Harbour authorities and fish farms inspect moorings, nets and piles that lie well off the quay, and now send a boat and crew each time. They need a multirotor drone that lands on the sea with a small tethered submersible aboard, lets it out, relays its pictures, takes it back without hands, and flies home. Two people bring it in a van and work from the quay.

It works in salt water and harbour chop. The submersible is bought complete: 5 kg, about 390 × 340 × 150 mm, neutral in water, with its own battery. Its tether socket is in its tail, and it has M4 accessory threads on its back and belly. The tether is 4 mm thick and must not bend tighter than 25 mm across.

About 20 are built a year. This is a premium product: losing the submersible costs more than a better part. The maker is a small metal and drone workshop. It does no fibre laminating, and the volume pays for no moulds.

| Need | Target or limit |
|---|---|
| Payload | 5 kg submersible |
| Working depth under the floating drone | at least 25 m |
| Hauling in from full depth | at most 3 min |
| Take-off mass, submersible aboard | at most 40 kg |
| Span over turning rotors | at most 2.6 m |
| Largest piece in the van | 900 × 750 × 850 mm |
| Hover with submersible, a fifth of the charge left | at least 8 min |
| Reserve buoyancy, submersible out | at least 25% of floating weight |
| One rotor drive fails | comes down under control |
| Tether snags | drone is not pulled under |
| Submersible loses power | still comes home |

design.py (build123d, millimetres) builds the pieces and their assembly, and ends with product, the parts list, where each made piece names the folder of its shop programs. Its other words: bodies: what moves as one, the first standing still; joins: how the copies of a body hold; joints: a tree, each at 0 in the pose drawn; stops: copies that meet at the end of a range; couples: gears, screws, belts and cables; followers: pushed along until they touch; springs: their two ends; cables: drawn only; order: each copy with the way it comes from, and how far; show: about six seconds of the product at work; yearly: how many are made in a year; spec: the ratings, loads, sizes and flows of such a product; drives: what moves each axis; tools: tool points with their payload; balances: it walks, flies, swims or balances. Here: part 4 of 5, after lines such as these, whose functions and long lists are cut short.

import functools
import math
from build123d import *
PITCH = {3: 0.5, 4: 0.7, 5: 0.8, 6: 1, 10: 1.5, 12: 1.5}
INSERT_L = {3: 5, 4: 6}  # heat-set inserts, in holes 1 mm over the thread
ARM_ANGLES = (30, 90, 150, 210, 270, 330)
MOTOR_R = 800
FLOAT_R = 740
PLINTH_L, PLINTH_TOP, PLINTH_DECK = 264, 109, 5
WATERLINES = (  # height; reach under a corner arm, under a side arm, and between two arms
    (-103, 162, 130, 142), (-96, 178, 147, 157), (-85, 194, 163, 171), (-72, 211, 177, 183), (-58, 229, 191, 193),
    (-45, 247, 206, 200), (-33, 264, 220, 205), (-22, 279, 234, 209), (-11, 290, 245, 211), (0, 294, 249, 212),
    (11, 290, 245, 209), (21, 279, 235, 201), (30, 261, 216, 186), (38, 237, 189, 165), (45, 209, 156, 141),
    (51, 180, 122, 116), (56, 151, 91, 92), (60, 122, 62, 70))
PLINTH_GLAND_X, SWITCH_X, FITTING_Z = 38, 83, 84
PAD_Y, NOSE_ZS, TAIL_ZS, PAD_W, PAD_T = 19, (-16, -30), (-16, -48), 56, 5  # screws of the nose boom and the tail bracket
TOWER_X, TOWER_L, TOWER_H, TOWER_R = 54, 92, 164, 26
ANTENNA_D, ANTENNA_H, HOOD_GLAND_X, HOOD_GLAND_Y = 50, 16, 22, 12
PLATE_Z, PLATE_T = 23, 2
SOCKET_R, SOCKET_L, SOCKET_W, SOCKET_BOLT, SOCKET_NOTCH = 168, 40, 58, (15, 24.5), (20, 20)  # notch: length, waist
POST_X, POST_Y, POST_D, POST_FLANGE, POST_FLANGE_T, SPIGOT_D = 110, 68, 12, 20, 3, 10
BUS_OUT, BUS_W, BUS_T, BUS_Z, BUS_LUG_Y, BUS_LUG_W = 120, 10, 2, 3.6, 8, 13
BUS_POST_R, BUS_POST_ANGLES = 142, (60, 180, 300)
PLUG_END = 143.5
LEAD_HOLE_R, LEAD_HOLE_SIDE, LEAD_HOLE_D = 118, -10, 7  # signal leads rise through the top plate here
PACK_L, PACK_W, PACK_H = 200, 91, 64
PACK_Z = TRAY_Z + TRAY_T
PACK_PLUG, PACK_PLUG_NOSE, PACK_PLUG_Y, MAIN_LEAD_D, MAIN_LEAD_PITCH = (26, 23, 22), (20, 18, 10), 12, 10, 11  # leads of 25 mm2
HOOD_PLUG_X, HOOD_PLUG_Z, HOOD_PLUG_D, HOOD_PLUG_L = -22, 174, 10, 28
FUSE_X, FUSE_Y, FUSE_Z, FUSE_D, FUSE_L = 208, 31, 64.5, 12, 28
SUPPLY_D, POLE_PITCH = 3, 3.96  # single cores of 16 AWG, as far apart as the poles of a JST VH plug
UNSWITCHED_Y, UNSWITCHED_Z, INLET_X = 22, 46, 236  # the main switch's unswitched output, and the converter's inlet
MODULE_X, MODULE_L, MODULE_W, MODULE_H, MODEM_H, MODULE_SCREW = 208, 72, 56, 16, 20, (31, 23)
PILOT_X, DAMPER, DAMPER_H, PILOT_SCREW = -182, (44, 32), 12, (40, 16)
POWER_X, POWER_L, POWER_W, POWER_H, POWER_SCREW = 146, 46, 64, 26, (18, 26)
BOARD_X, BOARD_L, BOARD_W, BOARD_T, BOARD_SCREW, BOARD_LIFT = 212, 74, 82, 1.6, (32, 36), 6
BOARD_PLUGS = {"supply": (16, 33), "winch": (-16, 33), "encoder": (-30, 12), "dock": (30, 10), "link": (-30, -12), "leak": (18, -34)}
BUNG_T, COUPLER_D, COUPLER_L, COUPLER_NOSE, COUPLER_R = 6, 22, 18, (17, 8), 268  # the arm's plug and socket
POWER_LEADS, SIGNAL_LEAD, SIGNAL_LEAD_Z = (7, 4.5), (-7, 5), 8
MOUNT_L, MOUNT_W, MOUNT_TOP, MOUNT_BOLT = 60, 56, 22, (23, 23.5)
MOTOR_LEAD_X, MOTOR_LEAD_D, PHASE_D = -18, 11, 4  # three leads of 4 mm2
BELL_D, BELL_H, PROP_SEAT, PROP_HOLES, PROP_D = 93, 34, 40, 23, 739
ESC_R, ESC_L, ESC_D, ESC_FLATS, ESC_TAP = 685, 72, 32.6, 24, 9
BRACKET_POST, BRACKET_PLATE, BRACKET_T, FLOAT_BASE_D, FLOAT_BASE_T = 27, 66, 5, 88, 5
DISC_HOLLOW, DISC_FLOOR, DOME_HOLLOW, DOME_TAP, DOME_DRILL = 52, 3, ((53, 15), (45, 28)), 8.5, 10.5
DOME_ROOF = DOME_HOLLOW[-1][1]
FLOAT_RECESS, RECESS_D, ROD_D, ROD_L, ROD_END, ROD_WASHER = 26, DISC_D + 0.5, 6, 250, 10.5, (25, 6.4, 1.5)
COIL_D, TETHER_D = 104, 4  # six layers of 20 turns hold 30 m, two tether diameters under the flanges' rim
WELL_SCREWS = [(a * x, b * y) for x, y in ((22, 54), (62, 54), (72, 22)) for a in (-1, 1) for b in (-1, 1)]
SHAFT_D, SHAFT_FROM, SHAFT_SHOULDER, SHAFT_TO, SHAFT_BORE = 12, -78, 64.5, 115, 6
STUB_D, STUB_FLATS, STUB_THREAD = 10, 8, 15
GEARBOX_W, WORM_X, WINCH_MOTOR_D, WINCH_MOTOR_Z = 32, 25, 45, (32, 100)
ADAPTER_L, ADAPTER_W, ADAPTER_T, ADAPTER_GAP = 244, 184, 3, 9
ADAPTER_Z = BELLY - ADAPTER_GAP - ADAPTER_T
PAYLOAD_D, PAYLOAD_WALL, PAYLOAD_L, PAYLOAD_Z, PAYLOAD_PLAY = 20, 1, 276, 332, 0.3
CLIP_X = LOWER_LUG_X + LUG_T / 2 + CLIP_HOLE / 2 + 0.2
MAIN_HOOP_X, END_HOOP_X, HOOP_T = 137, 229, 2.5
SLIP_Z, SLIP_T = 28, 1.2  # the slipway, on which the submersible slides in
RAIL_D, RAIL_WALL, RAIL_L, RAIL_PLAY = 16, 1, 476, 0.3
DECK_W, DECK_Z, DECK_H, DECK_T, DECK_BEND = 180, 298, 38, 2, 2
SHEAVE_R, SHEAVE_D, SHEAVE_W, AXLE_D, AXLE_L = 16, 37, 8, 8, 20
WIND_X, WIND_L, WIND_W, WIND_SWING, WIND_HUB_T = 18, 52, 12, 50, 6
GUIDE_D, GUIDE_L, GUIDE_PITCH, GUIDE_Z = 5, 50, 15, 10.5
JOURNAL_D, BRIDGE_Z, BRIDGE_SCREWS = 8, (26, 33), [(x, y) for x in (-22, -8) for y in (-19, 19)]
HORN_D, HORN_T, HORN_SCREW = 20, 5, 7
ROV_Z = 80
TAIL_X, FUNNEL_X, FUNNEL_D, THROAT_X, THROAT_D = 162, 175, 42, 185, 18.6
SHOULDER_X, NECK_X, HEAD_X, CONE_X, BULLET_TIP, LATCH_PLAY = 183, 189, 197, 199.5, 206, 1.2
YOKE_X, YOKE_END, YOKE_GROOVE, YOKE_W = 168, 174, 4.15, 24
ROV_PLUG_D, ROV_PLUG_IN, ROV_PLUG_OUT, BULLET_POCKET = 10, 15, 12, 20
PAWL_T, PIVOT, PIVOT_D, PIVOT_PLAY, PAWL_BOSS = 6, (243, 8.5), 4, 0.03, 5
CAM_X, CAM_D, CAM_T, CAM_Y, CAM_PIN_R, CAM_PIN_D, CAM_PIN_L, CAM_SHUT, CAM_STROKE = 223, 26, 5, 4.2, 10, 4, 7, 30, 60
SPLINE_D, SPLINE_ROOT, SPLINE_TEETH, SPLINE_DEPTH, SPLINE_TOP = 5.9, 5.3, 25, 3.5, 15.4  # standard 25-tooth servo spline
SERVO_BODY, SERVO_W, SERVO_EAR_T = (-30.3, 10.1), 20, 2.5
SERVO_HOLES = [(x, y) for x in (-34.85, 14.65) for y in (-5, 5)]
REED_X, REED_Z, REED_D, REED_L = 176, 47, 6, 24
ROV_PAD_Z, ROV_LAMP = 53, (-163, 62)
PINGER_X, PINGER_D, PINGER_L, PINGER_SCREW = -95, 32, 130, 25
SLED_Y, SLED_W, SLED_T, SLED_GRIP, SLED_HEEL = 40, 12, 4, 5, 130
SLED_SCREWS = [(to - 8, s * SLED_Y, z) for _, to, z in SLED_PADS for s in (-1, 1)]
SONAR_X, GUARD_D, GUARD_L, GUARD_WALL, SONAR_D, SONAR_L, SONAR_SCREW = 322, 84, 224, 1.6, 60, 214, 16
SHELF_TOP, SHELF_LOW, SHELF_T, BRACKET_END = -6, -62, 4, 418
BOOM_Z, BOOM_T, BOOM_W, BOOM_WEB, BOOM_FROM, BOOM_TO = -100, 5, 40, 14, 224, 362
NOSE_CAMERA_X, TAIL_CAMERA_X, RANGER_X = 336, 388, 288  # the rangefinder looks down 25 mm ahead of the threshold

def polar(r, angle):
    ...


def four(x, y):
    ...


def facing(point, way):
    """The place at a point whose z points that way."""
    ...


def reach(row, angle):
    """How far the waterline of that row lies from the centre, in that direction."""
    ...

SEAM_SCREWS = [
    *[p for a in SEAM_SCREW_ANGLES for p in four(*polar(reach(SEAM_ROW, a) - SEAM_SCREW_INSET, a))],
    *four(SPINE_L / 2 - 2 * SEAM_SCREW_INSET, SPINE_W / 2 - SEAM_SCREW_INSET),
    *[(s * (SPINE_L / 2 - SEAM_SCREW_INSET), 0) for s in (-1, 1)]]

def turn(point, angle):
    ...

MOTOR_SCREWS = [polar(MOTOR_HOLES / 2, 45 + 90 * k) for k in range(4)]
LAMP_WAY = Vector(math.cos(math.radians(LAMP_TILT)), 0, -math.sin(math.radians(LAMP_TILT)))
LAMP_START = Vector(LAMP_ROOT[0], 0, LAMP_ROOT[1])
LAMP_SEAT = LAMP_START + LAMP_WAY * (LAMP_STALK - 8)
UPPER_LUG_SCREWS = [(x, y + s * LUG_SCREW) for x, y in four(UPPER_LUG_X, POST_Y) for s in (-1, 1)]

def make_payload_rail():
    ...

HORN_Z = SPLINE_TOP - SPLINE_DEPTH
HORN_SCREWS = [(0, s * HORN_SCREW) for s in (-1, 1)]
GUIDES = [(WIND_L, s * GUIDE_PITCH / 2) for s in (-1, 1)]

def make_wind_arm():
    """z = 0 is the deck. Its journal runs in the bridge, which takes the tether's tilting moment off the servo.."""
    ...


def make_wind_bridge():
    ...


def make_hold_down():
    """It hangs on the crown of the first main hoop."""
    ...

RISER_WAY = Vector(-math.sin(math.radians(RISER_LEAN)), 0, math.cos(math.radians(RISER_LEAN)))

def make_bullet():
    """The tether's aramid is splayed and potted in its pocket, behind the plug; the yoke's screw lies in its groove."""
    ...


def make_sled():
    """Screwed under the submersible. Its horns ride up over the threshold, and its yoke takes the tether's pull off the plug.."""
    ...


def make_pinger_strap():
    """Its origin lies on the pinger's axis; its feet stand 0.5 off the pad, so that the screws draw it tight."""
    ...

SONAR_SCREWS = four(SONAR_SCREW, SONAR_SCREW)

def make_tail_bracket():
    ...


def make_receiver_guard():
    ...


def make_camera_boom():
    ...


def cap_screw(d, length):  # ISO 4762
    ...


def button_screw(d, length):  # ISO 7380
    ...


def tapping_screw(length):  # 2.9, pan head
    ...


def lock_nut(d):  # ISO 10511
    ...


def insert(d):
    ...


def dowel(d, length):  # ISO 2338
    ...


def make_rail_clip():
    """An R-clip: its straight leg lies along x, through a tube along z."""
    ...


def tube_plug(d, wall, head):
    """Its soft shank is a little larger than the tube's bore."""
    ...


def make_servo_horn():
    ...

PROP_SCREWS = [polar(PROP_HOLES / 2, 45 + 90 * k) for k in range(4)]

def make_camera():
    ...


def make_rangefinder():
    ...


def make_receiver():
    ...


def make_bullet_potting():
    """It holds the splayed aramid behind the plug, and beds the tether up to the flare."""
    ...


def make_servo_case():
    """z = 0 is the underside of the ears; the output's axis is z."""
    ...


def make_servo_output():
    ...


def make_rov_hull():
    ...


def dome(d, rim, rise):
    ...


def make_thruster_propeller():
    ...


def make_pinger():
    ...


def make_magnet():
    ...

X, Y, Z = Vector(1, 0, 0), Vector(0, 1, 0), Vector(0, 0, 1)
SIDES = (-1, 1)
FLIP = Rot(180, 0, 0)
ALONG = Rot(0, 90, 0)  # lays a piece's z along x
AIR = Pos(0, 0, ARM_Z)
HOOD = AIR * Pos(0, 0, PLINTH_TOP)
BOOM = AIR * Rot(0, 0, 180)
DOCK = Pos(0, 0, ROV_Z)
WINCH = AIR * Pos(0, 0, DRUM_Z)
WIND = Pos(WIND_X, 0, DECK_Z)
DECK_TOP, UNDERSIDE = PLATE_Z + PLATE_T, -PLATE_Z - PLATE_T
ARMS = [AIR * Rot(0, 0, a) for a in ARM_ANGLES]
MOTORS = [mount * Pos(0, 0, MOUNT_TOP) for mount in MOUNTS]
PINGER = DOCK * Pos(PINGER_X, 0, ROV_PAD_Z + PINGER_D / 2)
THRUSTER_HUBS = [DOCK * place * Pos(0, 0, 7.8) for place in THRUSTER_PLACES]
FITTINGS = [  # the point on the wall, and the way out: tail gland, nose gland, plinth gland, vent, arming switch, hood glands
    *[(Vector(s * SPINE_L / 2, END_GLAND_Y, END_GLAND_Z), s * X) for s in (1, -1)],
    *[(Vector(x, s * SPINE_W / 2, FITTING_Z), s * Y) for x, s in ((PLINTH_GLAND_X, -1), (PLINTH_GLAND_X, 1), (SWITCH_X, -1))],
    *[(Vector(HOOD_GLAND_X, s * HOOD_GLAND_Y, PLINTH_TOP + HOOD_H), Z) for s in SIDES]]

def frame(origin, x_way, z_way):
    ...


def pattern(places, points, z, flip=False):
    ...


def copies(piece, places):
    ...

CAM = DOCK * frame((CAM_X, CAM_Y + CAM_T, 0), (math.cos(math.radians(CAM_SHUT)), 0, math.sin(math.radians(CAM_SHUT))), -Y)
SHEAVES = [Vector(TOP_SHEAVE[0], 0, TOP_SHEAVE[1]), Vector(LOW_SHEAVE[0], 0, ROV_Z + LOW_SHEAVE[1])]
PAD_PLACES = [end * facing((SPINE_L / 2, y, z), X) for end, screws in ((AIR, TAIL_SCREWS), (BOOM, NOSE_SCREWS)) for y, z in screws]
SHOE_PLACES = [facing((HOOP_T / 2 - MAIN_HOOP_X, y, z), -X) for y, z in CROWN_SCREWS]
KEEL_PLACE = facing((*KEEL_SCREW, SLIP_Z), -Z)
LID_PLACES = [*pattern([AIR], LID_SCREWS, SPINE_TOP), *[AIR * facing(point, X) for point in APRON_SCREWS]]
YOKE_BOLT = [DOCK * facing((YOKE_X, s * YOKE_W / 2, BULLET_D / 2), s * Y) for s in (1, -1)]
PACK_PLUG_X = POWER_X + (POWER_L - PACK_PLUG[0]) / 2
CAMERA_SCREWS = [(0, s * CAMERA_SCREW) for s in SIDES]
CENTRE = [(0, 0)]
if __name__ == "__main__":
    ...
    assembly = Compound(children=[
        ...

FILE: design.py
        *copies(button_screw(4, 12), pattern([AIR], UPPER_LUG_SCREWS, ADAPTER_Z + ADAPTER_T)),  # Lug screw
        *copies(make_payload_rail(), [Pos(-PAYLOAD_L / 2, s * POST_Y, PAYLOAD_Z) * ALONG for s in SIDES]),  # Payload rail
        *copies(tube_plug(PAYLOAD_D, PAYLOAD_WALL, 6), [facing((e * PAYLOAD_L / 2, s * POST_Y, PAYLOAD_Z), e * X) for e in SIDES for s in SIDES]),  # Rail plug
        *copies(make_rail_clip(), [frame((e * CLIP_X, s * POST_Y, PAYLOAD_Z), -s * Y, -s * X) for s in SIDES for e in SIDES]),  # Rail clip
        # Acoustic receiver and cameras
        *copies(insert(4), PAD_PLACES),  # Insert M4
        *copies(cap_screw(4, 10), [place * Pos(0, 0, PAD_T) for place in PAD_PLACES]),  # Screw M4x10
        AIR * make_tail_bracket(),  # Tail bracket-1
        AIR * Pos(SONAR_X, 0, SHELF_LOW) * make_receiver_guard(),  # Receiver guard-1
        AIR * Pos(SONAR_X, 0, SHELF_LOW - SHELF_T) * make_receiver(),  # Acoustic receiver-1
        *copies(cap_screw(4, 16), pattern([AIR * Pos(SONAR_X, 0, 0)], SONAR_SCREWS, SHELF_LOW + SHELF_T)),  # Screw M4x16
        BOOM * make_camera_boom(),  # Camera boom-1
        *copies(make_camera(), [BOOM * Pos(NOSE_CAMERA_X, 0, BOOM_Z), AIR * Pos(TAIL_CAMERA_X, 0, SHELF_LOW + SHELF_T) * FLIP]),  # Camera
        BOOM * Pos(RANGER_X, 0, BOOM_Z) * make_rangefinder(),  # Rangefinder-1
        *copies(button_screw(3, 10), pattern([BOOM * Pos(x, 0, 0) for x in (NOSE_CAMERA_X, RANGER_X)], CAMERA_SCREWS, BOOM_Z + BOOM_T)),  # Camera screw
        *copies(button_screw(3, 10), pattern([AIR * Pos(TAIL_CAMERA_X, 0, 0)], CAMERA_SCREWS, SHELF_LOW, True)),  # Camera screw
        # Level wind and hold-down
        WIND * make_servo_case(),  # Servo case-2
        WIND * make_servo_output(),  # Servo output-2
        *copies(button_screw(3, 10), pattern([WIND], SERVO_HOLES, SERVO_EAR_T) + pattern([WIND], HORN_SCREWS, HORN_Z + HORN_T + WIND_HUB_T)),  # Screw M3x10
        *copies(lock_nut(3), pattern([WIND], SERVO_HOLES, -DECK_T, True)),  # Lock nut M3
        WIND * Pos(0, 0, HORN_Z) * make_servo_horn(),  # Servo horn-1
        WIND * Pos(0, 0, HORN_Z + HORN_T) * button_screw(3, 6),  # Horn screw-1
        WIND * make_wind_arm(),  # Wind arm-1
        *copies(dowel(GUIDE_D, GUIDE_L), pattern([WIND], GUIDES, GUIDE_Z)),  # Guide pin
        WIND * make_wind_bridge(),  # Wind bridge-1
        *copies(tapping_screw(13), pattern([WIND], BRIDGE_SCREWS, -DECK_T, True)),  # Bridge screw
        make_hold_down(),  # Hold-down-1
        *copies(insert(4), [*SHOE_PLACES, KEEL_PLACE]),  # Insert M4
        *copies(cap_screw(4, 8), [*pattern(SHOE_PLACES, CENTRE, HOOP_T), KEEL_PLACE * Pos(0, 0, SLIP_T)]),  # Hoop screw
        # Submersible
        DOCK * make_rov_hull(),  # Submersible hull-1
        DOCK * facing((ROV_LAMP[0] + 2, 0, 0), -X) * dome(38, 10, 10),  # Submersible window-1
        *copies(dome(26, 6, 5), [DOCK * facing((ROV_LAMP[0] + 8, s * ROV_LAMP[1], 0), -X) for s in SIDES]),  # Submersible lamp
        *copies(make_thruster_propeller(), THRUSTER_HUBS),  # Thruster propeller
        DOCK * Pos(TAIL_X, 0, 0) * ALONG * make_bullet(),  # Bullet-1
        DOCK * Pos(TAIL_X, 0, 0) * ALONG * make_bullet_potting(),  # Bullet potting-1
        DOCK * Pos(TAIL_X - ROV_PLUG_IN, 0, 0) * ALONG * dowel(ROV_PLUG_D, ROV_PLUG_IN + ROV_PLUG_OUT),  # Tether plug-1
        DOCK * make_sled(),  # Sled-1
        *copies(button_screw(4, 12), [DOCK * Pos(x, y, z - SLED_GRIP) * FLIP for x, y, z in SLED_SCREWS]),  # Sled screw
        YOKE_BOLT[0] * cap_screw(4, 30),  # Screw M4x30-4
        YOKE_BOLT[1] * lock_nut(4),  # Lock nut M4-37
        DOCK * facing((YOKE_END, 0, REED_Z), -X) * make_magnet(),  # Magnet-1
        PINGER * ALONG * make_pinger(),  # Pinger-1
        PINGER * make_pinger_strap(),  # Pinger strap-1
        *copies(cap_screw(4, 12), pattern([PINGER], [(0, s * PINGER_SCREW) for s in SIDES], 5.5 - PINGER_D / 2)),  # Pinger screw
    ])


# ---------------------------------------------------------------- product

ALUMINIUM, SHEET, STAINLESS = "aluminium 6061-T6", "aluminium 5052-H32", "stainless steel 316"
YELLOW, FLOAT_YELLOW, ANODISED, NYLON, BLACK = "#f2b91b paint", "#e2d22c plastic", "#1d1e21 anodised", "#202124 plastic", "black plastic"
SEALED = "#202124 paint"
MOTOR = "brushless outrunner motor 8120, 100 rpm/V, 48 V, 60 A peak, IPX7"
GEAR_MOTOR = "worm gear motor 24 V 60 W, 3.3 A, 50 rpm, 6 N m, self-locking, hollow output with a plain 10 mm bore"
ENCODER = "absolute multi-turn encoder, hollow shaft 12 mm, SSI, 5 V 50 mA"
ARM_COUPLER = "keyed plug and sealed socket, 2 poles 60 A and 3 signal poles, 22 mm, IP68 also unmated"
RESIN = "polyurethane potting resin for sea water, 1 ml"
SLIP_RING = "capsule slip ring, 4 ways, 2 A, 22 mm, flanged"
SERVO_UNIT = "hobby servo standard 65 g, digital, submersible, 3.2 N m and 3.5 A at stall, 7.4 V"
SUBMERSIBLE = "inspection submersible (ROV), six thrusters, 4K camera, 6000 lm, own battery, tether socket, 150 m"


def made(material, finish, **more):
    return {"material": material, "finish": finish, **more}


def bought(name, finish, material, grams, **more):
    return {"bought": name, "finish": finish, "material": material, "grams": grams, **more}


def standard(name, finish="stainless steel"):
    return {"bought": name, "finish": finish}


def tapped(d, points, z, depth, male=False):
    """Threads along z, from that height."""
    return [{"male": male, "d": d, "pitch": PITCH[d], "from": [x, y, z], "to": [x, y, z + depth]} for x, y in points]


def named(piece, first=1, last=None):
    return [f"{piece}-{k}" for k in range(first, (last or first) + 1)]


def share(piece, k, each=1, after=0):
    """The copies that belong to arm k, counted from 0."""
    return named(piece, after + k * each + 1, after + (k + 1) * each)


MADE = {
    "Main hoop": made(ALUMINIUM, ANODISED), "End hoop": made(ALUMINIUM, ANODISED), "Cage rail": made(ALUMINIUM, ANODISED),
    "Cage deck": made(SHEET, ANODISED), "Lower lug": made(ALUMINIUM, ANODISED),
    "Upper lug": made(ALUMINIUM, ANODISED), "Payload rail": made(ALUMINIUM, ANODISED), "Adapter plate": made(ALUMINIUM, ANODISED),
    "Slipway": made(SHEET, ANODISED), "Threshold": made("aluminium 6061-T4", ANODISED), "Hold-down": made("PA12", NYLON),
    "Wind arm": made("PA12", NYLON), "Wind bridge": made("PA12", NYLON),
    "Sheave fork": made("PA12", NYLON), "Sheave": made("acetal (POM)", BLACK),
    "Dock": made("PA12", NYLON), "Dock cover": made("PA12", NYLON), "Pawl": made(STAINLESS, "stainless steel"),
    "Pawl spring": made("stainless steel 304", "stainless steel"), "Release cam": made(ALUMINIUM, ANODISED),
    "Bullet": made(STAINLESS, "stainless steel"), "Sled": made("PA12", NYLON), "Pinger strap": made("PA12", NYLON),
    "Hub plate": made(ALUMINIUM, ANODISED), "Socket half": made(ALUMINIUM, ANODISED), "Belly post": made(ALUMINIUM, ANODISED),
    "Bus ring": made("copper", "black paint"), "Bus post": made("PA12", NYLON), "Battery tray": made(SHEET, "aluminium"), "Tray pad": made("foam", "black rubber"),
    "Autopilot tray": made(ALUMINIUM, ANODISED), "Payload board": made("FR4", "#1f6b3a plastic"),
    "Root sleeve": made(ALUMINIUM, ANODISED), "Arm bung": made("PA12", SEALED), "Plug holder": made("PA12", NYLON),
    "Arm": made(ALUMINIUM, ANODISED), "Motor saddle": made(ALUMINIUM, ANODISED),
    "Motor cap": made(ALUMINIUM, ANODISED), "Lamp holder": made("PA12", NYLON),
    "Float strap": made(ALUMINIUM, ANODISED), "Float block": made(ALUMINIUM, ANODISED), "Bracket plate": made(ALUMINIUM, ANODISED),
    "Float post": made(ALUMINIUM, ANODISED), "Float": made("foam", FLOAT_YELLOW),
    "Float base": made(ALUMINIUM, ANODISED, threads=tapped(4, four(BRACKET_POST, BRACKET_POST), 0, FLOAT_BASE_T)), "Float spindle": made(ALUMINIUM, ANODISED),
    "Float disc": made("HDPE", "white plastic"), "Cap washer": made("rubber EPDM", "black rubber"),
    "Float cap": made("HDPE", "white plastic", threads=tapped(ROD_D, CENTRE, DOME_ROOF, DOME_TAP)),
    "Winch housing": made("PA12", SEALED), "Winch cheek": made(ALUMINIUM, ANODISED), "Drum": made("acetal (POM)", BLACK),
    "Drum shaft": made(STAINLESS, "stainless steel", threads=tapped(STUB_D, CENTRE, SHAFT_TO, -STUB_THREAD, male=True)),
    "Clutch plate": made(STAINLESS, "stainless steel"), "Well seal": made("foam", "black rubber"), "Cheek gasket": made("rubber EPDM", "black rubber"),
    "Lower shell": made("PA12", YELLOW), "Upper shell": made("PA12", YELLOW), "Hood": made("PA12", YELLOW), "Tower": made("PA12", NYLON),
    "End seal": made("foam", "black rubber"), "Side seal": made("foam", "black rubber"), "Hood seal": made("foam", "black rubber"),
    "Nose lid": made("PA12", SEALED), "Tail lid": made("PA12", SEALED), "Lid seal": made("foam", "black rubber"),
    "Tail bracket": made("PA12", NYLON), "Receiver guard": made("PA12", NYLON), "Camera boom": made("PA12", NYLON),
}

# Screws without a lock nut go in with thread lock, the others with barrier paste: both keep sea water from between stainless and aluminium.
BOUGHT = {
    "Screw M3x8": standard("ISO7380 M3x8"), "Screw M3x25": standard("ISO4762 M3x25"), "Screw M4x10": standard("ISO4762 M4x10"),
    **{f"Screw M4x{length}": standard(f"ISO4762 M4x{length}") for length in (16, 20, 30, 45, 50)}, "Screw M5x12": standard("ISO4762 M5x12"),
    "Hoop screw": standard("ISO4762 M4x8"), "Cam screw": standard("ISO7380 M3x6"), "Socket bolt": standard("ISO4762 M4x60"),
    "Board screw": standard("ISO7380 M3x16"), "Post screw": standard("ISO4762 M4x80"), "Seam screw": standard("ISO4762 M3x12"),
    "Belly screw": standard("ISO4762 M5x16"), "Lug screw": standard("ISO7380 M4x12"), "Camera screw": standard("ISO7380 M3x10"),
    "Pinger screw": standard("ISO4762 M4x12"), "Cover screw": standard("TAPPING 2.9x19"), "Servo screw": standard("TAPPING 2.9x9.5"),
    "Well screw": standard("TAPPING 2.9x13"), "Strap screw": standard("ISO7380 M4x12"), "Horn screw": standard("ISO7380 M3x6"),
    "Screw M3x10": standard("ISO7380 M3x10"), "Arm bolt": standard("ISO4762 M4x50"), "Lid screw": standard("ISO7380 M3x8"),
    "Sled screw": standard("ISO7380 M4x12"), "Bridge screw": standard("TAPPING 2.9x13"), "Keeper screw": standard("TAPPING 2.9x25"),
    "Load pin screw": standard("TAPPING 2.9x9.5"),
    **{f"Lock nut M{d}": standard(f"ISO10511 M{d}") for d in (3, 4, ROD_D, STUB_D)},
    **{f"Insert M{d}": standard(f"INSERT M{d}x{length}", "brass") for d, length in INSERT_L.items()},
    "Sheave axle": standard("ISO2338 8x20"), "Pawl pivot": standard("ISO2338 4x20"), "Guide pin": standard("ISO2338 5x50"),
    "Magnet": standard("MAGNET 6x3"), "Post O-ring": standard("ORING 10x2.5", "black rubber"),
    "Bearing outer ring": standard("BEARING 6901"), "Bearing inner ring": standard("BEARING 6901"),
    "Saddle washer": bought("saddle washer M4 for a 40 mm tube, 12 mm, aluminium", ANODISED, ALUMINIUM, 0.7),
    "Mount pin": bought("slotted spring pin ISO 8752 4 x 8, stainless", "stainless steel", "stainless steel 304", 0.5),
    "Drum pin": bought("slotted spring pin ISO 8752 5 x 28, stainless", "stainless steel", "stainless steel 304", 2.7),
    "Circlip": bought("shaft circlip DIN 471 12 x 1, groove 11.5 x 1.1", "stainless steel", "spring steel", 0.4, flexible=True),
    "Lip seal": bought("rotary shaft seal 12 x 22 x 7, type A, nbr, stainless spring", "black rubber", "rubber NBR", 4.1),
    "Rail clip": bought("R-clip 2.5 mm for a 20 mm tube, stainless A2", "stainless steel", "stainless spring steel 301", 5, flexible=True),
    "Rail plug": bought("rubber end plug for tube 20 x 1", "black rubber", "rubber EPDM", 3),
    "Cage plug": bought("rubber end plug for tube 16 x 1", "black rubber", "rubber EPDM", 1.5),
    "Threshold plug": bought("rubber end plug for tube 25 x 1.2", "black rubber", "rubber EPDM", 5),
    "Lead grommet": bought("rubber grommet, bore 4, hole 7, groove 2", "black rubber", "rubber EPDM", 0.3),
    "Tether ferrule": bought("swaged stop sleeve for 4 mm cable, 9 x 8, stainless A4", "stainless steel", STAINLESS, 3),
    "Shaft potting": bought(RESIN, BLACK, "TPU", 0.9), "Bullet potting": bought(RESIN, BLACK, "TPU", 0.7),
    "Clutch lining": bought("friction washer 25 x 10.5 x 1.5, dry, friction 0.35", "#5a4a3a plastic", "bakelite", 1),
    "Disc spring": bought("disc spring DIN 2093 B 20, 20 x 10.2 x 0.8, 1.35 high, 745 N at three quarters", "blackened steel", "spring steel", 1.5),
    "Cage foot": bought("push-on edge bumper for 2.5 mm plate, rubber", "black rubber", "rubber EPDM", 10),
    "Servo horn": bought("disc horn 20 mm for a 25-tooth servo spline, aluminium", ANODISED, ALUMINIUM, 4, threads=tapped(3, HORN_SCREWS, 0, HORN_T)),
    "Rod washer": bought("penny washer M6, 6.4 x 25 x 1.5, stainless A4", "stainless steel", STAINLESS, 5.4),
    "Float rod": bought("threaded rod M6 x 250, stainless A4", "stainless steel", STAINLESS, 44, threads=tapped(ROD_D, CENTRE, 0, -ROD_L, male=True)),
    "Thumb screw": bought("knurled thumb screw M3 x 10, with collar, head 12 x 7.5, black", "blackened steel", "stainless steel 303", 3.7, threads=tapped(3, CENTRE, 0, -10, male=True)),
    "Board spacer": bought("spacer sleeve 3.2 x 6 x 6, nylon", "white plastic", "PA6", 0.2),
    "Damper": bought("rubber damping ball for 6 mm holes, 12 mm", "#2f6fc0 plastic", "silicone", 1.5),
    "Arm grommet": bought("rubber grommet, bore 40, hole 45, groove 12", "black rubber", "rubber EPDM", 12),
    "Battery sling": bought("loop webbing 20 x 330", "black fabric", "fabric", 5),
    "Battery strap": bought("hook webbing 20 x 200", "black fabric", "fabric", 3),
    "Cable gland": bought("black nylon gland M12 x 1.5 for a cable of 4 to 5 mm, IP68", BLACK, "PA6", 4, threads=tapped(12, CENTRE, 0, -8, male=True)),
    "Gland nut": bought("locknut M12 x 1.5, nylon", BLACK, "PA6", 1, threads=tapped(12, CENTRE, 0, 5)),
    "Vent": bought("membrane vent M12 x 1.5, IP68", BLACK, "PA6", 3, threads=tapped(12, CENTRE, 0, -8, male=True)),
    "Arming switch": bought("sealed latching arming switch with guard, M12 bush, 30 V 1 A, IP67", "#b9b6a8 plastic", "PA6", 14, threads=tapped(12, CENTRE, 0, -8, male=True)),
    "Motor base": bought(MOTOR, ANODISED, ALUMINIUM, 80, threads=tapped(4, MOTOR_SCREWS, 0, 6.5)),
    "Motor stator": bought(MOTOR, "copper", "copper", 330),
    "Motor bearing": bought(MOTOR, "stainless steel", "stainless steel 420", 10),
    "Motor bell": bought(MOTOR, ANODISED, ALUMINIUM, 190, threads=tapped(3, PROP_SCREWS, PROP_SEAT, -8)),
    "Left propeller": bought("folding carbon propeller 29 x 9.5 inch, anticlockwise", "#3a3d42 plastic", "PA6-GF30", 150),
    "Right propeller": bought("folding carbon propeller 29 x 9.5 inch, clockwise", "#3a3d42 plastic", "PA6-GF30", 150),
    "Speed controller": bought("brushless speed controller 14S 80 A, potted, for 35 mm tubes, with lamp output", "aluminium", ALUMINIUM, 90, threads=[
        {"male": False, "d": 4, "pitch": PITCH[4], "from": [-ESC_D / 2, 0, FLOAT_R - ESC_R], "to": [ESC_TAP - ESC_D / 2, 0, FLOAT_R - ESC_R]}]),
    "Arm lamp": bought("sealed LED position lamp 10 mm, 5 V 1 W", "#30343a plastic", "PC", 3),
    "Arm plug": bought("keyed power plug and solder socket XT60, 2 poles, 30 A, 60 A peak", "#e8b923 plastic", "PA6", 7),
    "Arm socket": bought(ARM_COUPLER, BLACK, "PA6-GF30", 10), "Arm connector": bought(ARM_COUPLER, BLACK, "PA6-GF30", 10),
    "Battery plug": bought("keyed battery plug, 2 poles, 250 A, 500 A peak, for leads of 25 mm2", "#b3261e plastic", "PA6", 40),
    "Avionics fuse": bought("fuse holder in the cable, with a fuse 10 A 58 V", BLACK, "PA6", 6),
    "Aerial plug": bought("coaxial plug and socket, 50 ohm, in the cable", "nickel", "brass C360", 8),
    "Hood plug": bought("keyed plug and socket, 6 poles, 2 A, in the cable", BLACK, "PA6", 5),
    "Battery": bought("lithium polymer pack 6S 22.2 V 22 Ah 25C, with protection board, thermistor and carrying strap", "#2b3f66 plastic", "PVC", 2500),
    "Power switch": bought("solid-state main switch 60 V 250 A, 500 A peak, normally open, anti-spark, two battery inlets in series, with a 250 A fuse, current sensor and unswitched output", "aluminium", ALUMINIUM, 140, threads=tapped(3, four(*POWER_SCREW), 0, 8)),
    "Converter": bought("DC converter 36-60 V to 24 V 7 A, 12 V 4 A and 5 V 3 A, fused, cooled through its base", "aluminium", ALUMINIUM, 140),
    "Computer": bought("companion computer 12 V 15 W, with video encoder, cooled through its base", BLACK, ALUMINIUM, 110),
    "Mobile modem": bought("LTE modem 5 V 4 W, with aerial socket", BLACK, "ABS", 60, threads=tapped(3, four(*MODULE_SCREW), 0, MODEM_H)),
    "Tether modem": bought("two-wire tether modem 5 V 3 W", BLACK, "ABS", 50, threads=tapped(3, four(*MODULE_SCREW), 0, MODEM_H)),
    "Autopilot": bought("autopilot with inertial unit, barometer and motor-cut receiver, 5 V 3 W", "#e06a1b plastic", "ABS", 80, threads=tapped(3, four(*PILOT_SCREW), 0, 8)),
    "Satellite antenna": bought("sealed satellite receiver with compass and lamp output, 5 V, 50 mm puck", BLACK, "ABS", 40),
    "Mobile aerial": bought("sealed LTE blade aerial 700-2700 MHz, needs no ground plane, adhesive", BLACK, "ABS", 8),
    "Status lamp": bought("sealed status LED 5 V 1 W", "#9fc23a plastic", "PC", 5),
    "Leak probe": bought("leak probe 5 V, two electrodes", "#c8362b plastic", "ABS", 3),
    "Camera": bought("sealed video camera 12 V 2 W, IP67", BLACK, "ABS", 60, threads=tapped(3, CAMERA_SCREWS, 0, -8)),
    "Rangefinder": bought("laser rangefinder 12 V 1 W, IP67", BLACK, "ABS", 22, threads=tapped(3, CAMERA_SCREWS, 0, -8)),
    "Acoustic receiver": bought("acoustic positioning receiver with hydrophones, 12 V 3 W", BLACK, "acetal (POM)", 700, threads=tapped(4, SONAR_SCREWS, 0, -11)),
    "Winch gear motor": bought(GEAR_MOTOR, "aluminium", ALUMINIUM, 760), "Winch gear output": bought(GEAR_MOTOR, "steel", "steel C45", 40),
    "Drum encoder": bought(ENCODER, BLACK, "PA6-GF30", 40), "Encoder hub": bought(ENCODER, "aluminium", ALUMINIUM, 5),
    "Load pin": bought("load pin 8 mm, 500 N, with amplifier, 6-12 V, output 0.5-4.5 V, IP68", "stainless steel", STAINLESS, 22),
    "Tether plug": bought("the submersible's own tether plug, 2 poles, with O-rings, 10 mm, 150 m", "stainless steel", "PA6-GF30", 6),
    "Slip ring stator": bought(SLIP_RING, BLACK, "ABS", 22), "Slip ring rotor": bought(SLIP_RING, "brass", "ABS", 8),
    "Tether coil": bought("tether cable 4 mm, twisted pair, aramid and polyurethane, least working bend 25 mm across, 30 m, wound", "#d8d23a plastic", "TPU", 430),
    "Servo case": bought(SERVO_UNIT, BLACK, "PA6-GF30", 63),
    "Servo output": bought(SERVO_UNIT, "steel", "stainless steel 303", 0.9, threads=tapped(3, CENTRE, SPLINE_TOP, -5.3)),
    "Reed switch": bought("sealed reed switch 6 x 24, 100 V 0.5 A", BLACK, "ABS", 3),
    "Junction box": bought("potted cable junction with keyed plug, 6 ways, IP68", BLACK, "PA6", 18),
    "Submersible hull": bought(SUBMERSIBLE, "#1d1f23 plastic", "ABS", 4850, threads=[
        *tapped(4, [(PINGER_X, s * PINGER_SCREW) for s in SIDES], ROV_PAD_Z, -10),
        *[thread for x, y, z in SLED_SCREWS for thread in tapped(4, [(x, y)], z, 10)]]),
    "Submersible window": bought(SUBMERSIBLE, "#10141c plastic", "PC", 20), "Submersible lamp": bought(SUBMERSIBLE, "#c9ced4 plastic", "PC", 20),
    "Thruster propeller": bought(SUBMERSIBLE, BLACK, "PA6-GF30", 15),
    "Pinger": bought("acoustic pinger with its own cell, 32 x 142, 300 m", BLACK, "acetal (POM)", 150),
}

SIX = range(6)
BODIES = {
    "frame": [],
    **{f"rotor {k + 1}": [*share("Motor bell", k), *share("Right propeller" if k % 2 else "Left propeller", k // 2), *share("Screw M3x25", k, 4, 8)] for k in SIX},
    "drum": ["Drum-1", "Drum shaft-1", "Drum pin-1", "Tether ferrule-1", "Shaft potting-1", "Tether coil-1", "Encoder hub-1", "Slip ring rotor-1",
             *named("Circlip", 1, 2), *named("Bearing inner ring", 1, 2),
             "Winch gear output-1", *named("Clutch plate", 1, 2), *named("Clutch lining", 1, 2), "Disc spring-1", "Lock nut M10-1"],
    "cam": ["Release cam-1", "Servo output-1", "Cam screw-1"],
    "wind arm": ["Wind arm-1", *named("Guide pin", 1, 2), "Servo horn-1", "Horn screw-1", "Servo output-2", *named("Screw M3x10", 5, 6)],
    "upper pawl": ["Pawl-1"], "lower pawl": ["Pawl-2"], "top sheave": ["Sheave-1"], "low sheave": ["Sheave-2"],
    "submersible": ["Submersible hull-1", "Submersible window-1", *named("Submersible lamp", 1, 2), "Pinger-1", "Pinger strap-1", *named("Pinger screw", 1, 2),
                    "Sled-1", *named("Sled screw", 1, 4), "Bullet-1", "Bullet potting-1", "Tether plug-1", "Screw M4x30-4", "Lock nut M4-37", "Magnet-1"],
    **{f"thruster {k + 1}": share("Thruster propeller", k) for k in SIX},
}

HOOPS = [*named("Main hoop", 1, 2), *named("End hoop", 1, 2)]
INSERT_HOMES = {
    "Insert M4": 2 * ["Dock-1"] + 2 * ["Sheave fork-1"] + 6 * ["Winch housing-1"] + 8 * ["Lower shell-1"] + 2 * ["Hold-down-1"] + ["Dock-1"],
    "Insert M3": (len(SEAM_SCREWS) + 4) * ["Upper shell-1"] + 4 * ["Hood-1"] + len(LID_PLACES) * ["Upper shell-1"]}
JOINS = [
    *[[rail, hoop_, "weld"] for rail in named("Cage rail", 1, 6) for hoop_ in HOOPS],
    *[["Cage deck-1", hoop_, "weld"] for hoop_ in HOOPS[:2]],
    *[["Slipway-1", hoop_, "weld"] for hoop_ in HOOPS[:3]], ["Threshold-1", "End hoop-1", "weld"],
    *[[foot, hoop_, "glue"] for foot, hoop_ in zip(named("Cage foot", 1, 8), 2 * HOOPS)],
    *[[f"{piece}-{k + 1}", home, "press"] for piece, homes in INSERT_HOMES.items() for k, home in enumerate(homes)],
    *[[f"{a}-{k + 1}", f"{b}-{k + 1}", how] for k in SIX for a, b, how in (
        ("Mount pin", "Motor cap", "press"), ("Arm lamp", "Lamp holder", "glue"), ("Arm bung", "Root sleeve", "glue"), ("Arm socket", "Arm bung", "glue"),
        ("Plug holder", "Arm", "glue"), ("Arm connector", "Plug holder", "glue"))],
    *[[plug, ring, "solder"] for plug in named("Arm plug", 1, 6) for ring in named("Bus ring", 1, 2)],
    *[[f"{a}-{k}", b.format(k), "press"] for k in (1, 2) for a, b in (
        ("Bearing outer ring", "Winch cheek-{}"), ("Lip seal", "Winch cheek-{}"), ("Bearing inner ring", "Drum shaft-1"),
        ("Threshold plug", "Threshold-1"))],
    *[[f"{a}-{k}", b.format(k), "glue"] for k in (1, 2) for a, b in (
        ("Clutch lining", "Clutch plate-{}"), ("Guide pin", "Wind arm-1"), ("Tray pad", "Battery tray-1"), ("Battery sling", "Battery tray-1"),
        ("Lid seal", "Upper shell-1"))],
    *[[f"Rail plug-{k + 1}", f"Payload rail-{k % 2 + 1}", "press"] for k in range(4)],
    *[[f"Cage plug-{k + 1}", f"Cage rail-{k % 6 + 1}", "press"] for k in range(12)],
    *[[f"Battery sling-{k}", held, "tie"] for k in (1, 2) for held in (f"Battery strap-{k}", *named("Battery", 1, 2))],
    ["Pinger strap-1", "Pinger-1", "clamp"], ["Drum pin-1", "Drum shaft-1", "press"], ["Drum pin-1", "Drum-1", "press"],
    *[[part, "Drum shaft-1", "glue"] for part in ("Slip ring rotor-1", "Encoder hub-1", "Shaft potting-1")],
    *[[part, "Bullet-1", "glue"] for part in ("Tether plug-1", "Bullet potting-1")],
    ["Magnet-1", "Sled-1", "glue"], ["Reed switch-1", "Dock-1", "glue"], ["Junction box-1", "Dock-1", "glue"],
    ["Leak probe-1", "Lower shell-1", "glue"], ["Hood seal-1", "Upper shell-1", "glue"], ["Avionics fuse-1", "Upper shell-1", "glue"],
    *[[part, "Tower-1", "glue"] for part in ("Satellite antenna-1", "Mobile aerial-1", "Status lamp-1")],
]

PAWL_OPEN, LAUNCH, PAY_OUT = 17, 900, 700
IDLERS = ("top sheave", "low sheave")
TETHER_PER_DEGREE = math.radians(COIL_D / 2)  # on the outer layer
LAY = math.degrees(math.asin(PAY_OUT / (math.pi * COIL_D) * TETHER_D / WIND_L))  # the wind arm's swing for that length


def hinge(name, at, axis, on="frame", moves=None, **more):
    return {"name": name, "type": "hinge", "on": on, "moves": moves or name, "at": at, "axis": axis, **more}


JOINTS = [
    *[hinge(f"rotor {k + 1}", MOTORS[k].position, -Z if k % 2 else Z) for k in SIX],
    hinge("winch", WINCH.position, -Y, moves="drum"),
    hinge("level wind", WIND.position, Z, moves="wind arm", range=[-WIND_SWING, WIND_SWING]),
    hinge("release", CAM.position, -Y, moves="cam", range=[0, CAM_STROKE]),
    *[hinge(name, [PIVOT[0], 0, ROV_Z + s * PIVOT[1]], s * Y, range=[0, PAWL_OPEN]) for name, s in (("upper pawl", 1), ("lower pawl", -1))],
    *[hinge(name, centre, Y) for name, centre in zip(IDLERS, SHEAVES)],
    {"name": "launch", "type": "slide", "on": "frame", "moves": "submersible", "at": DOCK.position, "axis": -X, "range": [0, LAUNCH],
     "comes_out": True, "after": {"release": CAM_STROKE}, "holds_by": ["Pawl-1", "Bullet-1"]},
    *[hinge(f"thruster {k + 1}", hub.position, Plane(hub).z_dir, on="submersible") for k, hub in enumerate(THRUSTER_HUBS)],
]


# ---------------------------------------------------------------- order of assembly

def put(what, way=None, travel=40, **more):
    return {"put": [what] if isinstance(what, str) else what, **({"from": way, "travel": travel} if way else {}), **more}


def group(name, steps, way=None, travel=40, **more):
    return [{"group": name, "steps": steps}, put("@" + name, way, travel, **more)]


def fitting_steps(piece, k):
    way = FITTINGS[k][1]
    return [put(piece, way), put(f"Gland nut-{k + 1}", -way, 20)]


def sleeve_steps(k):
    out = Vector(*polar(1, ARM_ANGLES[k]))
    return group(f"sleeve {k + 1}", [
        put(share("Root sleeve", k)), *group(f"socket {k + 1}", [put(share("Arm bung", k)), put(share("Arm socket", k), out)], -out, 130),
        put(share("Arm grommet", k), out, 150)], Z, 80)


def arm_steps(k):
    """An arm plugs into the finished hull, and comes off again with one bolt."""
    out, side = Vector(*polar(1, ARM_ANGLES[k])), Vector(*polar(1, ARM_ANGLES[k] + 90))
    motor = [*share("Motor base", k), *share("Motor stator", k), *share("Motor bearing", k, 2), *share("Motor bell", k)]
    return [*group(f"arm {k + 1}", [
        put(share("Arm", k)), put(share("Speed controller", k), out, 160),
        *group(f"plug {k + 1}", [put(share("Plug holder", k)), put(share("Arm connector", k), -out)], -out),
        *group(f"motor {k + 1}", [put(share("Motor saddle", k)), put(motor, Z), put(share("Screw M4x10", k, 4), -Z)], Z),
        put(share("Motor cap", k), -Z), put(share("Screw M4x20", k, 4), -Z),
        *group(f"lamp {k + 1}", [put(share("Lamp holder", k)), put(share("Arm lamp", k), LAMP_WAY.rotate(Axis.Z, ARM_ANGLES[k]))], out, 60),
        put(share("Mount pin", k), -Z)], out, 90),
        put(share("Saddle washer", k), side, 10), put(share("Arm bolt", k), side, 55),
        put(share("Saddle washer", k, after=6), -side, 10), put(share("Lock nut M4", k, after=30), -side, 10)]


def float_steps(k):
    low, high = share("Float disc", k, 2)
    return [*group(f"float {k + 1}", [
        put(share("Float base", k)), put(share("Float rod", k), -Z, 60), put(share("Lock nut M6", k, after=6), Z, 60), put(share("Float spindle", k), -Z, 220),
        put(share("Float", k), -Z, 220), put(low, -Z), put(share("Rod washer", k), -Z), put(share("Lock nut M6", k), -Z),
        put(high, Z, 60), put(share("Cap washer", k), Z), put(share("Float cap", k), Z),
        put(share("Float post", k, 4), Z), put(share("Bracket plate", k), Z), put(share("Post screw", k, 4), Z, 90), put(share("Float block", k), Z)], -Z),
        put(share("Float strap", k), Z, 25), put(share("Strap screw", k), Z, 20), put(share("Screw M4x50", k, 2), Z, 55)]


def cheek_steps(k, way):
    return [*group(f"cheek {k}", [put(f"Winch cheek-{k}"), put(f"Cheek gasket-{k}", -way, 20), put(f"Lip seal-{k}", way, 25)], way, 70),
            put([f"Bearing outer ring-{k}", f"Bearing inner ring-{k}"], way, 70), put(f"Circlip-{k}", way, 60)]


SUBMERSIBLE_STEPS = [
    put(["Submersible hull-1", "Submersible window-1", *named("Submersible lamp", 1, 2), *named("Thruster propeller", 1, 6)]),
    put("Pinger-1", Z), put("Pinger strap-1", Z), put(named("Pinger screw", 1, 2), Z),
    *group("sled", [put("Sled-1"), put("Magnet-1", X, 10)], -Z, 120), put(named("Sled screw", 1, 4), -Z),
    *group("tether end", [put("Bullet-1"), put("Bullet potting-1", in_place="poured"), put("Tether plug-1", -X)], X),
    put("Screw M4x30-4", Y), put("Lock nut M4-37", -Y, 10),
]

CAGE_STEPS = [
    put(HOOPS), put("Cage deck-1", Z, 60), put(named("Cage rail", 1, 6), X, RAIL_L + 10), put("Slipway-1", -X, 400), put("Threshold-1", -X),
    put(named("Cage plug", 1, 6), -X), put(named("Cage plug", 7, 12), X), put(named("Threshold plug", 1, 2), Z, 15),
    put(named("Cage foot", 1, 4), -Y), put(named("Cage foot", 5, 8), Y),
    put(named("Lower lug", 1, 4), Z), put(named("Screw M5x12", 1, 4), path=[-100 * Z, 400 * X]),
    put(["Servo case-2", "Servo output-2"], Z), put(named("Screw M3x10", 1, 4), Z), put(named("Lock nut M3", 9, 12), -Z),
    put("Servo horn-1", Z), put("Horn screw-1", Z), *group("wind arm", [put("Wind arm-1"), put(named("Guide pin", 1, 2), Z)], Z), put(named("Screw M3x10", 5, 6), Z),
    put("Wind bridge-1", Z), put(named("Bridge screw", 1, 4), -Z, 20),
    *group("hold-down", [put("Hold-down-1"), put(named("Insert M4", 19, 20), -X, 10)], path=[-45 * Z, -300 * X]), put(named("Hoop screw", 5, 6), path=[-30 * X, 80 * Z]),
    *group("dock", [
        put("Dock-1"), put(named("Insert M4", 1, 2), X, 10), put("Insert M4-21", -Z, 10), put(["Servo case-1", "Servo output-1"], Y), put(named("Servo screw", 1, 4), Y, 15),
        put("Release cam-1", -Y), put("Cam screw-1", -Y), put("Reed switch-1", -X), put([*named("Pawl pivot", 1, 2), "Sheave axle-1"], -Y),
        put("Sheave-2", -Y), put("Junction box-1", -Z, 20)], path=[40 * Z, 200 * X]),
    put(named("Hoop screw", 1, 2), X, 80), put("Hoop screw-7", -Z, 15),
    *group("top sheave", [put("Sheave fork-1"), put(named("Insert M4", 3, 4), -X, 10), put("Sheave-1", X), put("Load pin-1", Y), put("Load pin screw-1", Y, 15)], X),
    put(named("Hoop screw", 3, 4), path=[-30 * X, 80 * Z]),
]
WINCH_STEPS = [
    put("Winch housing-1"), put(named("Insert M4", 5, 7), -Y, 10), put(named("Insert M4", 8, 10), Y, 10),
    *group("drum", [put("Drum-1"), put("Tether ferrule-1", -Y, 20)], -Z, 110),  # the ferrule is swaged on the tether's end, whose cores lead the way
    put("Drum shaft-1", -Y, 180), put("Drum pin-1", -Z, 60), put("Shaft potting-1", in_place="poured"), *cheek_steps(1, -Y), *cheek_steps(2, Y),
    *group("inner plate", [put("Clutch plate-1"), put("Clutch lining-1", Y)], Y, 60),
    put(["Winch gear motor-1", "Winch gear output-1"], Y, 60), put(named("Screw M4x45", 1, 3), Y, 50),
    *group("outer plate", [put("Clutch plate-2"), put("Clutch lining-2", -Y)], Y), put("Disc spring-1", Y), put("Lock nut M10-1", Y),
    put(["Drum encoder-1", "Encoder hub-1"], -Y), put(["Slip ring stator-1", "Slip ring rotor-1"], -Y), put(named("Screw M4x30", 1, 3), -Y),
    put("Tether coil-1", in_place="wound"),
]
AIRFRAME_STEPS = [
    put("Hub plate-1"), put(named("Belly post", 1, 4), -Z), put(named("Screw M5x12", 5, 8), Z),
    put(["Converter-1", "Computer-1"], Z), put(["Mobile modem-1", "Tether modem-1"], Z), put(named("Screw M3x25", 1, 8), -Z),
    *group("bus", [put(named("Bus ring", 1, 2)), *[put(f"Bus post-{k + 1}", Vector(*polar(1, a)), 20) for k, a in enumerate(BUS_POST_ANGLES)],
                   *[put(f"Arm plug-{k + 1}", Vector(*polar(1, a)), 20) for k, a in enumerate(ARM_ANGLES)]], Z, 80),
    put(named("Socket half", 1, 6), Z), *[step for k in SIX for step in sleeve_steps(k)], put(named("Socket half", 7, 12), Z),
    *group("top deck", [
        put("Hub plate-2"), put(named("Lead grommet", 1, 6), Z, 10),
        put("Battery tray-1", Z), put(named("Screw M3x8", 1, 4), Z), put(named("Lock nut M3", 1, 4), -Z),
        put(named("Tray pad", 1, 2), Z), put(named("Battery sling", 1, 2), -Z, 130),
        put("Power switch-1", Z), put(named("Screw M3x8", 5, 8), -Z),
        put(named("Board spacer", 1, 4), Z), put("Payload board-1", Z), put(named("Board screw", 1, 4), Z), put(named("Lock nut M3", 5, 8), -Z),
        put(named("Damper", 1, 4), Z),
        *group("autopilot", [put("Autopilot tray-1"), put("Autopilot-1", Z), put(named("Screw M3x8", 9, 12), -Z)], Z)], Z, 80),
    put(named("Socket bolt", 1, 30), Z, 70), put(named("Lock nut M4", 1, 30), -Z, 20),
    *group("lower shell", [
        put("Lower shell-1"), put(named("Insert M4", 11, 14), X, 10), put(named("Insert M4", 15, 18), -X, 10),
        *fitting_steps("Cable gland-1", 0), *fitting_steps("Cable gland-2", 1),
        put(["Well seal-1", "Leak probe-1", *named("Post O-ring", 1, 4), *named("End seal", 1, 2), *named("Side seal", 1, 4)], Z, 110),
        *group("winch", WINCH_STEPS, Z, 130), put(named("Well screw", 1, len(WELL_SCREWS)), -Z)], -Z, 160),
    *group("adapter", [put("Adapter plate-1"), put(named("Upper lug", 1, 4), -Z), put(named("Lug screw", 1, 8), Z)], -Z),
    put(named("Belly screw", 1, 4), -Z),
    *group("upper shell", [
        put("Upper shell-1"), put(named("Insert M3", 1, 14), -Z, 10),
        put([*named("Insert M3", 15, 18), *named("Insert M3", 23, 30), "Hood seal-1", *named("Lid seal", 1, 2)], Z, 10), put(named("Insert M3", 31, 32), X, 10),
        put("Avionics fuse-1", -X, 25), *fitting_steps("Cable gland-3", 2), *fitting_steps("Vent-1", 3), *fitting_steps("Arming switch-1", 4)], Z, 130),
    put(named("Seam screw", 1, 14), -Z, 90),
]
ORDER = [
    *CAGE_STEPS, *group("airframe", AIRFRAME_STEPS, Z, 80),
    put(named("Payload rail", 1, 2), X, PAYLOAD_L), put(named("Rail plug", 1, 2), -X), put(named("Rail plug", 3, 4), X),
    put(named("Rail clip", 1, 2), -Y), put(named("Rail clip", 3, 4), Y),
    # The submersible slides in by the mouth. Its tether is laid in from the side: between the guide pins, through the last hoop's notch,
    # over both sheaves and into the open dock. It stands a little short of home while the cover goes on.
    *group("submersible", SUBMERSIBLE_STEPS, -X, 480), put("Keeper screw-1", Y),
    put(named("Pawl", 1, 2), -Y), put(named("Pawl spring", 1, 2), -Y),
    put("Dock cover-1", -Y, aside={copy: -60 * X for copy in BODIES["submersible"] + named("Thruster propeller", 1, 6)}), put(named("Cover screw", 1, 5), -Y),
    *group("receiver", [put("Tail bracket-1"), put("Receiver guard-1", -Z), put("Acoustic receiver-1", -Z, 260), put(named("Screw M4x16", 1, 4), Z, 60)], X),
    put(named("Screw M4x10", 25, 28), X, 160), put("Camera-2", X, 60), put(named("Camera screw", 5, 6), -Z),
    *group("boom", [put("Camera boom-1"), put(["Camera-1", "Rangefinder-1"], -Z), put(named("Camera screw", 1, 4), Z)], -X, 60),
    put(named("Screw M4x10", 29, 32), -X),
    *[step for k in SIX for step in arm_steps(k) + float_steps(k)],
    put("Battery-1", Z, 125), put("Battery-2", Z, 70), put(named("Battery strap", 1, 2), Z, 55),
    put([*named("Battery plug", 1, 2), "Hood plug-1", "Aerial plug-1"], Z),
    put(["Nose lid-1", "Tail lid-1"], Z, 90), put(named("Lid screw", 1, 8), Z, 15), put(named("Lid screw", 9, 10), X, 15),
    *group("hood", [
        put("Hood-1"), put(named("Insert M3", 19, 22), Z, 10), *fitting_steps("Cable gland-4", 5), *fitting_steps("Cable gland-5", 6),
        *group("tower", [put("Tower-1"), put("Satellite antenna-1", -Z, 160), put("Mobile aerial-1", path=[-10 * X, -140 * Z]), put("Status lamp-1", X)], Z, 100), put(named("Screw M3x8", 13, 16), Z)], Z),
    put(named("Thumb screw", 1, 4), Z, 15),
    put([*named("Left propeller", 1, 3), *named("Right propeller", 1, 3)], Z), put(named("Screw M3x25", 9, 32), Z),
]

# ---------------------------------------------------------------- cables

RED, DARK, GREY, TETHER_YELLOW = "#b3261e plastic", "black rubber", "#8a8d92 plastic", "#cfd04a plastic"


def lead(d, finish, points, place=AIR, body="frame"):
    """A cable along straight runs, with bends of a little over three diameters between them."""
    corners = [(place * Pos(p)).position for p in points]
    runs = [b - a for a, b in zip(corners, corners[1:])]
    through = [[body, corners[0], runs[0].normalized()]]
    for corner, before, after in zip(corners[1:], runs, runs[1:]):
        back = 3.05 * d * math.tan(math.radians(before.get_angle(after)) / 2)
        for point, way in ((corner - before.normalized() * back, before), (corner + after.normalized() * back, after)):
            if (point - through[-1][1]).length > 0.8:
                through.append([body, point, way.normalized()])
    if (corners[-1] - through[-1][1]).length > 0.8:
        through.append([body, corners[-1], runs[-1].normalized()])
    return {"d": d, "finish": finish, "through": through}


def plug(name, along=0):
    return BOARD_X + BOARD_PLUGS[name][0] + along, BOARD_PLUGS[name][1]


BOARD_TOP = DECK_TOP + BOARD_LIFT + BOARD_T
PILOT_BACK, PILOT_SIDE, MODULE_SIDE, LANE = PILOT_X + 47, 22, MODULE_W / 2, 55
POWER_TOP, MODULE_Z, MODEM_Z = DECK_TOP + POWER_H, MODULE_H / 2 - PLATE_Z, MODULE_H + MODEM_H / 2 - PLATE_Z
ANTENNA_Z, PACK_LANE = TOWER_H - 4 - ANTENNA_H, PACK_W / 2 + 5
SIGNAL_LANES = (49.5, 46, 42.5, 42.5, 46, 49.5)
POLES = ((RED, 0), (DARK, POLE_PITCH))


def arm_leads(k):
    """From the hub to the sleeve's socket, and on from the arm's plug."""
    arm, hole = ARMS[k], turn((LEAD_HOLE_R, LEAD_HOLE_SIDE), ARM_ANGLES[k])
    side, z, tip = math.copysign(1, hole[1]), SIGNAL_LANES[k], Vector(MOTOR_R + MOUNT_L / 2, 0, 0)
    mouth, (aside, apart) = tip + LAMP_START - LAMP_WAY * 10, POWER_LEADS
    socket, connector, well = COUPLER_R - COUPLER_L, COUPLER_R + COUPLER_L, MOTOR_R + MOTOR_LEAD_X
    signal = [(socket, *SIGNAL_LEAD), (socket - 20, *SIGNAL_LEAD), (socket - 50, LEAD_HOLE_SIDE, SIGNAL_LEAD_Z)]
    return [
        *[lead(4, finish, points, arm) for finish, h in ((RED, apart), (DARK, -apart)) for points in (
            [(PLUG_END, 0, h), (PLUG_END + 4.5, 0, h), (SOCKET_R - 7, aside, h), (socket, aside, h)], [(connector, aside, h), (ESC_R, aside, h)])],
        lead(2.5, GREY, [(connector, *SIGNAL_LEAD), (ESC_R, *SIGNAL_LEAD)], arm),
        lead(2.5, GREY, [*[turn(point, ARM_ANGLES[k]) for point in signal], (*hole, SIGNAL_LEAD_Z), (*hole, z),
                         *([(hole[0] - 30, side * 60, z), (-118, side * 59, z)] if hole[0] > -50 else []), (-118, side * 12, z), (PILOT_BACK, side * 12, z)]),
        *[lead(PHASE_D, DARK, [(ESC_R + ESC_L, y, -x), (well + x, y, -x), (well + x, y, MOUNT_TOP)], arm) for x, y in [polar(2.6, a) for a in (0, 120, 240)]],
        lead(2, GREY, [(ESC_R + ESC_L, -8, 6), (MOTOR_R, -8, 6), mouth - 12 * X, mouth, tip + LAMP_SEAT], arm)]


def pack_leads(side, root):
    """Plus and minus side by side, from a pack's end at that height to its plug, so that their fields cancel at the compass."""
    end, z = PACK_PLUG_X - PACK_PLUG[0] / 2, POWER_TOP + PACK_PLUG[2] / 2
    run = [(PACK_L / 2, root), *([(PACK_L / 2 + 12.5, root), (end - 12.5, z)] if root != z else []), (end, z)]
    return [lead(MAIN_LEAD_D, finish, [(x, side * (PACK_PLUG_Y + s * MAIN_LEAD_PITCH / 2), h) for x, h in run]) for finish, s in ((RED, 1), (DARK, -1))]


def hood_lead(side, start):
    """From the tower down through its gland to its plug under the hood."""
    y, z = side * HOOD_GLAND_Y, HOOD_PLUG_Z - PLINTH_TOP
    return lead(4, GREY, [*start, (HOOD_GLAND_X, y, start[-1][2]), (HOOD_GLAND_X, y, z), (HOOD_PLUG_X + HOOD_PLUG_L / 2, y, z)], HOOD)


def plug_lead(side, rest):
    """From a plug under the hood down that side of the packs."""
    y = side * HOOD_GLAND_Y
    return lead(4, GREY, [(HOOD_PLUG_X - HOOD_PLUG_L / 2, y, HOOD_PLUG_Z), (-50, y, HOOD_PLUG_Z), (-40, side * 44, 160), (-30, side * PACK_LANE, 130), *rest])


def fore_and_aft(x, z_tail, z_lane, off=0):
    """From the side of a tail module, up past the top plate and forward beside the packs. A return lies so far off its plus lead."""
    return [(x + off, -MODULE_SIDE, z_tail), (x + off, -LANE, z_tail), (x + off, -LANE - off, z_lane)]


def winch_leads(finish, side):
    """One pole of the 24 V from the converter to the payload board, and one of the winch motor's two leads."""
    off = side * POLE_PITCH / 2
    (x, y), outlet = plug("supply", -off), plug("winch", 2 * off)
    return [lead(SUPPLY_D, finish, [(x, MODULE_SIDE, MODULE_Z), (x, LANE, MODULE_Z), (x, LANE, 54), (x, y, 54), (x, y, BOARD_TOP)]),
            lead(SUPPLY_D, finish, [(*outlet, BOARD_TOP), (*outlet, 54), (170 + off, 60 + off, 38), (90, 80 + off, 33), (WORM_X + WINCH_MOTOR_D / 2, 80 + off, 33)])]


def on_skin(z, angle, off):
    return (*polar(reach(next(row for row in WATERLINES if row[0] == z), angle) + off, angle), z)


def tether():
    """From the coil between the guide pins, over both sheaves and into the bullet."""
    radius = (COIL_D + TETHER_D) / 2
    sight = SHEAVES[0] - WINCH.position
    lean = math.atan2(sight.Z, sight.X) + math.asin((radius + SHEAVE_R) / sight.length)
    over = Vector(math.cos(lean), 0, math.sin(lean))
    start = WINCH.position - over.cross(Y) * radius
    fork = start + over * (WIND_X + WIND_L - start.X) / over.X
    rim = [["frame", centre + way.cross(Y) * SHEAVE_R, way] for centre, way in (
        (SHEAVES[0], over), (SHEAVES[0], (over - RISER_WAY).normalized()), (SHEAVES[0], -RISER_WAY),
        (SHEAVES[1], -RISER_WAY), (SHEAVES[1], (-RISER_WAY - X).normalized()), (SHEAVES[1], -X))]
    return {"d": TETHER_D, "finish": TETHER_YELLOW, "through": [
        ["drum", start, over], ["wind arm", fork, over], *rim, *[["submersible", [x, 0, ROV_Z], -X] for x in (BULLET_TIP, TAIL_X + ROV_PLUG_OUT)]]}


# Rails and what hangs on them:
# 44.4 V, 122 A in hover, 360 A peak: two packs, each by a pair of 25 mm2 leads and its plug, in series in the main switch (fuse 250 A); then the bus rings,
#   six plugs, six arm sockets, six speed controllers. The switch closes only while the arming switch and the autopilot's motor-cut receiver both hold it.
#   Each controller feeds its motor (three leads of 4 mm2) and its lamp, and takes its throttle from the autopilot.
# 44.4 V, 10 A, ahead of the main switch, through the avionics fuse: the converter. All that follows stays alive with the rotors cut.
#   Its inlet, each of its three outputs and the winch motor have a red and a black lead of 16 AWG; the anodised frame carries no current.
# 24 V, 7 A, from the converter: the payload board, whose bridge drives the winch motor (3.3 A, limited to 4.3). The worm holds the drum without power.
#   The board reads load pin and motor current: it pays out only while the tether pulls, and yields line above 40 N until the submersible is at the cage.
#   The drum's absolute encoder stops it with three turns left. Without power the clutch gives line at 2.4 N m.
# 7.4 V, 5 A, fused, from the payload board: release servo, level-wind servo and load pin (dock cable, junction box).
# 5 V, 1 A, from a regulator of its own on that board: its controller, drum encoder, reed switch, leak probe.
# 12 V, 4 A, from the converter: the computer, and through it both cameras, rangefinder, acoustic receiver and, at 5 V, both modems.
# 5 V, 3 A, from the converter: the autopilot, and through it and the hood plug the satellite receiver and the status lamp.
# Submersible and pinger have their own cells; the tether carries data, through the slip ring to its modem. The mobile modem's aerial is in the tower.
# Converter and computer give their heat to the lower hub plate, the main switch to the upper one, and the plates theirs to the arms.
CABLES = [
    *[cable for k in SIX for cable in arm_leads(k)],
    *pack_leads(-1, POWER_TOP + PACK_PLUG[2] / 2), *pack_leads(1, PACK_Z + PACK_H + 5.5),
    *[lead(MAIN_LEAD_D, finish, [(POWER_X, -s * BUS_LUG_Y, DECK_TOP), (POWER_X, -s * BUS_LUG_Y, s * BUS_Z + BUS_T / 2)]) for finish, s in ((RED, 1), (DARK, -1))],  # switch to rings
    lead(SUPPLY_D, RED, [(POWER_X + POWER_L / 2, UNSWITCHED_Y, UNSWITCHED_Z), (179.5, UNSWITCHED_Y, UNSWITCHED_Z), (183, FUSE_Y, FUSE_Z),
                         (FUSE_X - FUSE_L / 2, FUSE_Y, FUSE_Z)]),  # unswitched output to the fuse
    lead(SUPPLY_D, RED, [(FUSE_X + FUSE_L / 2, FUSE_Y, FUSE_Z), (INLET_X, FUSE_Y, FUSE_Z), (INLET_X, -LANE - 1, FUSE_Z), (INLET_X, -LANE - 1, MODULE_Z),
                         (INLET_X, -MODULE_SIDE, MODULE_Z)]),  # fuse to converter
    lead(SUPPLY_D, DARK, [(INLET_X, -MODULE_SIDE, MODULE_Z + POLE_PITCH), (INLET_X, POLE_PITCH - LANE, MODULE_Z + POLE_PITCH), (INLET_X, POLE_PITCH - LANE, UNSWITCHED_Z),
                          (INLET_X, -UNSWITCHED_Y, UNSWITCHED_Z), (POWER_X + POWER_L / 2, -UNSWITCHED_Y, UNSWITCHED_Z)]),  # converter back to the main switch
    lead(2, GREY, [(SWITCH_X, -55, FITTING_Z), (SWITCH_X, -48, FITTING_Z), (122, -46, 64), (130, -42, 44), (130, -POWER_W / 2, 44)]),  # arming switch
    lead(2, GREY, [(150, POWER_W / 2, 46), (150, 50, 46), (130, 53, 56), (-140, 53, 56), (-142, 40, 46), (-142, PILOT_SIDE, 46)]),  # motor cut, current sensor
    *[lead(SUPPLY_D, finish, [*fore_and_aft(204, MODULE_Z, 33, off), *[(-x, y, z) for x, y, z in fore_and_aft(204, MODULE_Z, 33, off)[::-1]]])
      for finish, off in POLES],  # converter to computer
    lead(3, GREY, [*fore_and_aft(212, MODEM_Z, 38), *[(-x, y, z) for x, y, z in fore_and_aft(212, MODULE_Z, 38)[::-1]]]),  # mobile modem to computer
    *[lead(SUPPLY_D, finish, [*fore_and_aft(220, MODULE_Z, 43, off), (PILOT_X - off, -LANE - off, 43), (PILOT_X - off, -PILOT_SIDE, 43)])
      for finish, off in POLES],  # converter to autopilot
    lead(3, GREY, [(-222, MODULE_SIDE, MODULE_Z), (-222, LANE, MODULE_Z), (-222, LANE, 47), (-222, PILOT_SIDE, 47)]),  # computer to autopilot
    lead(3, GREY, [(-204, MODULE_SIDE, MODULE_Z), (-204, 42, MODULE_Z), (-204, 42, MODEM_Z + 2), (-204, MODULE_SIDE, MODEM_Z + 2)]),  # computer to tether modem
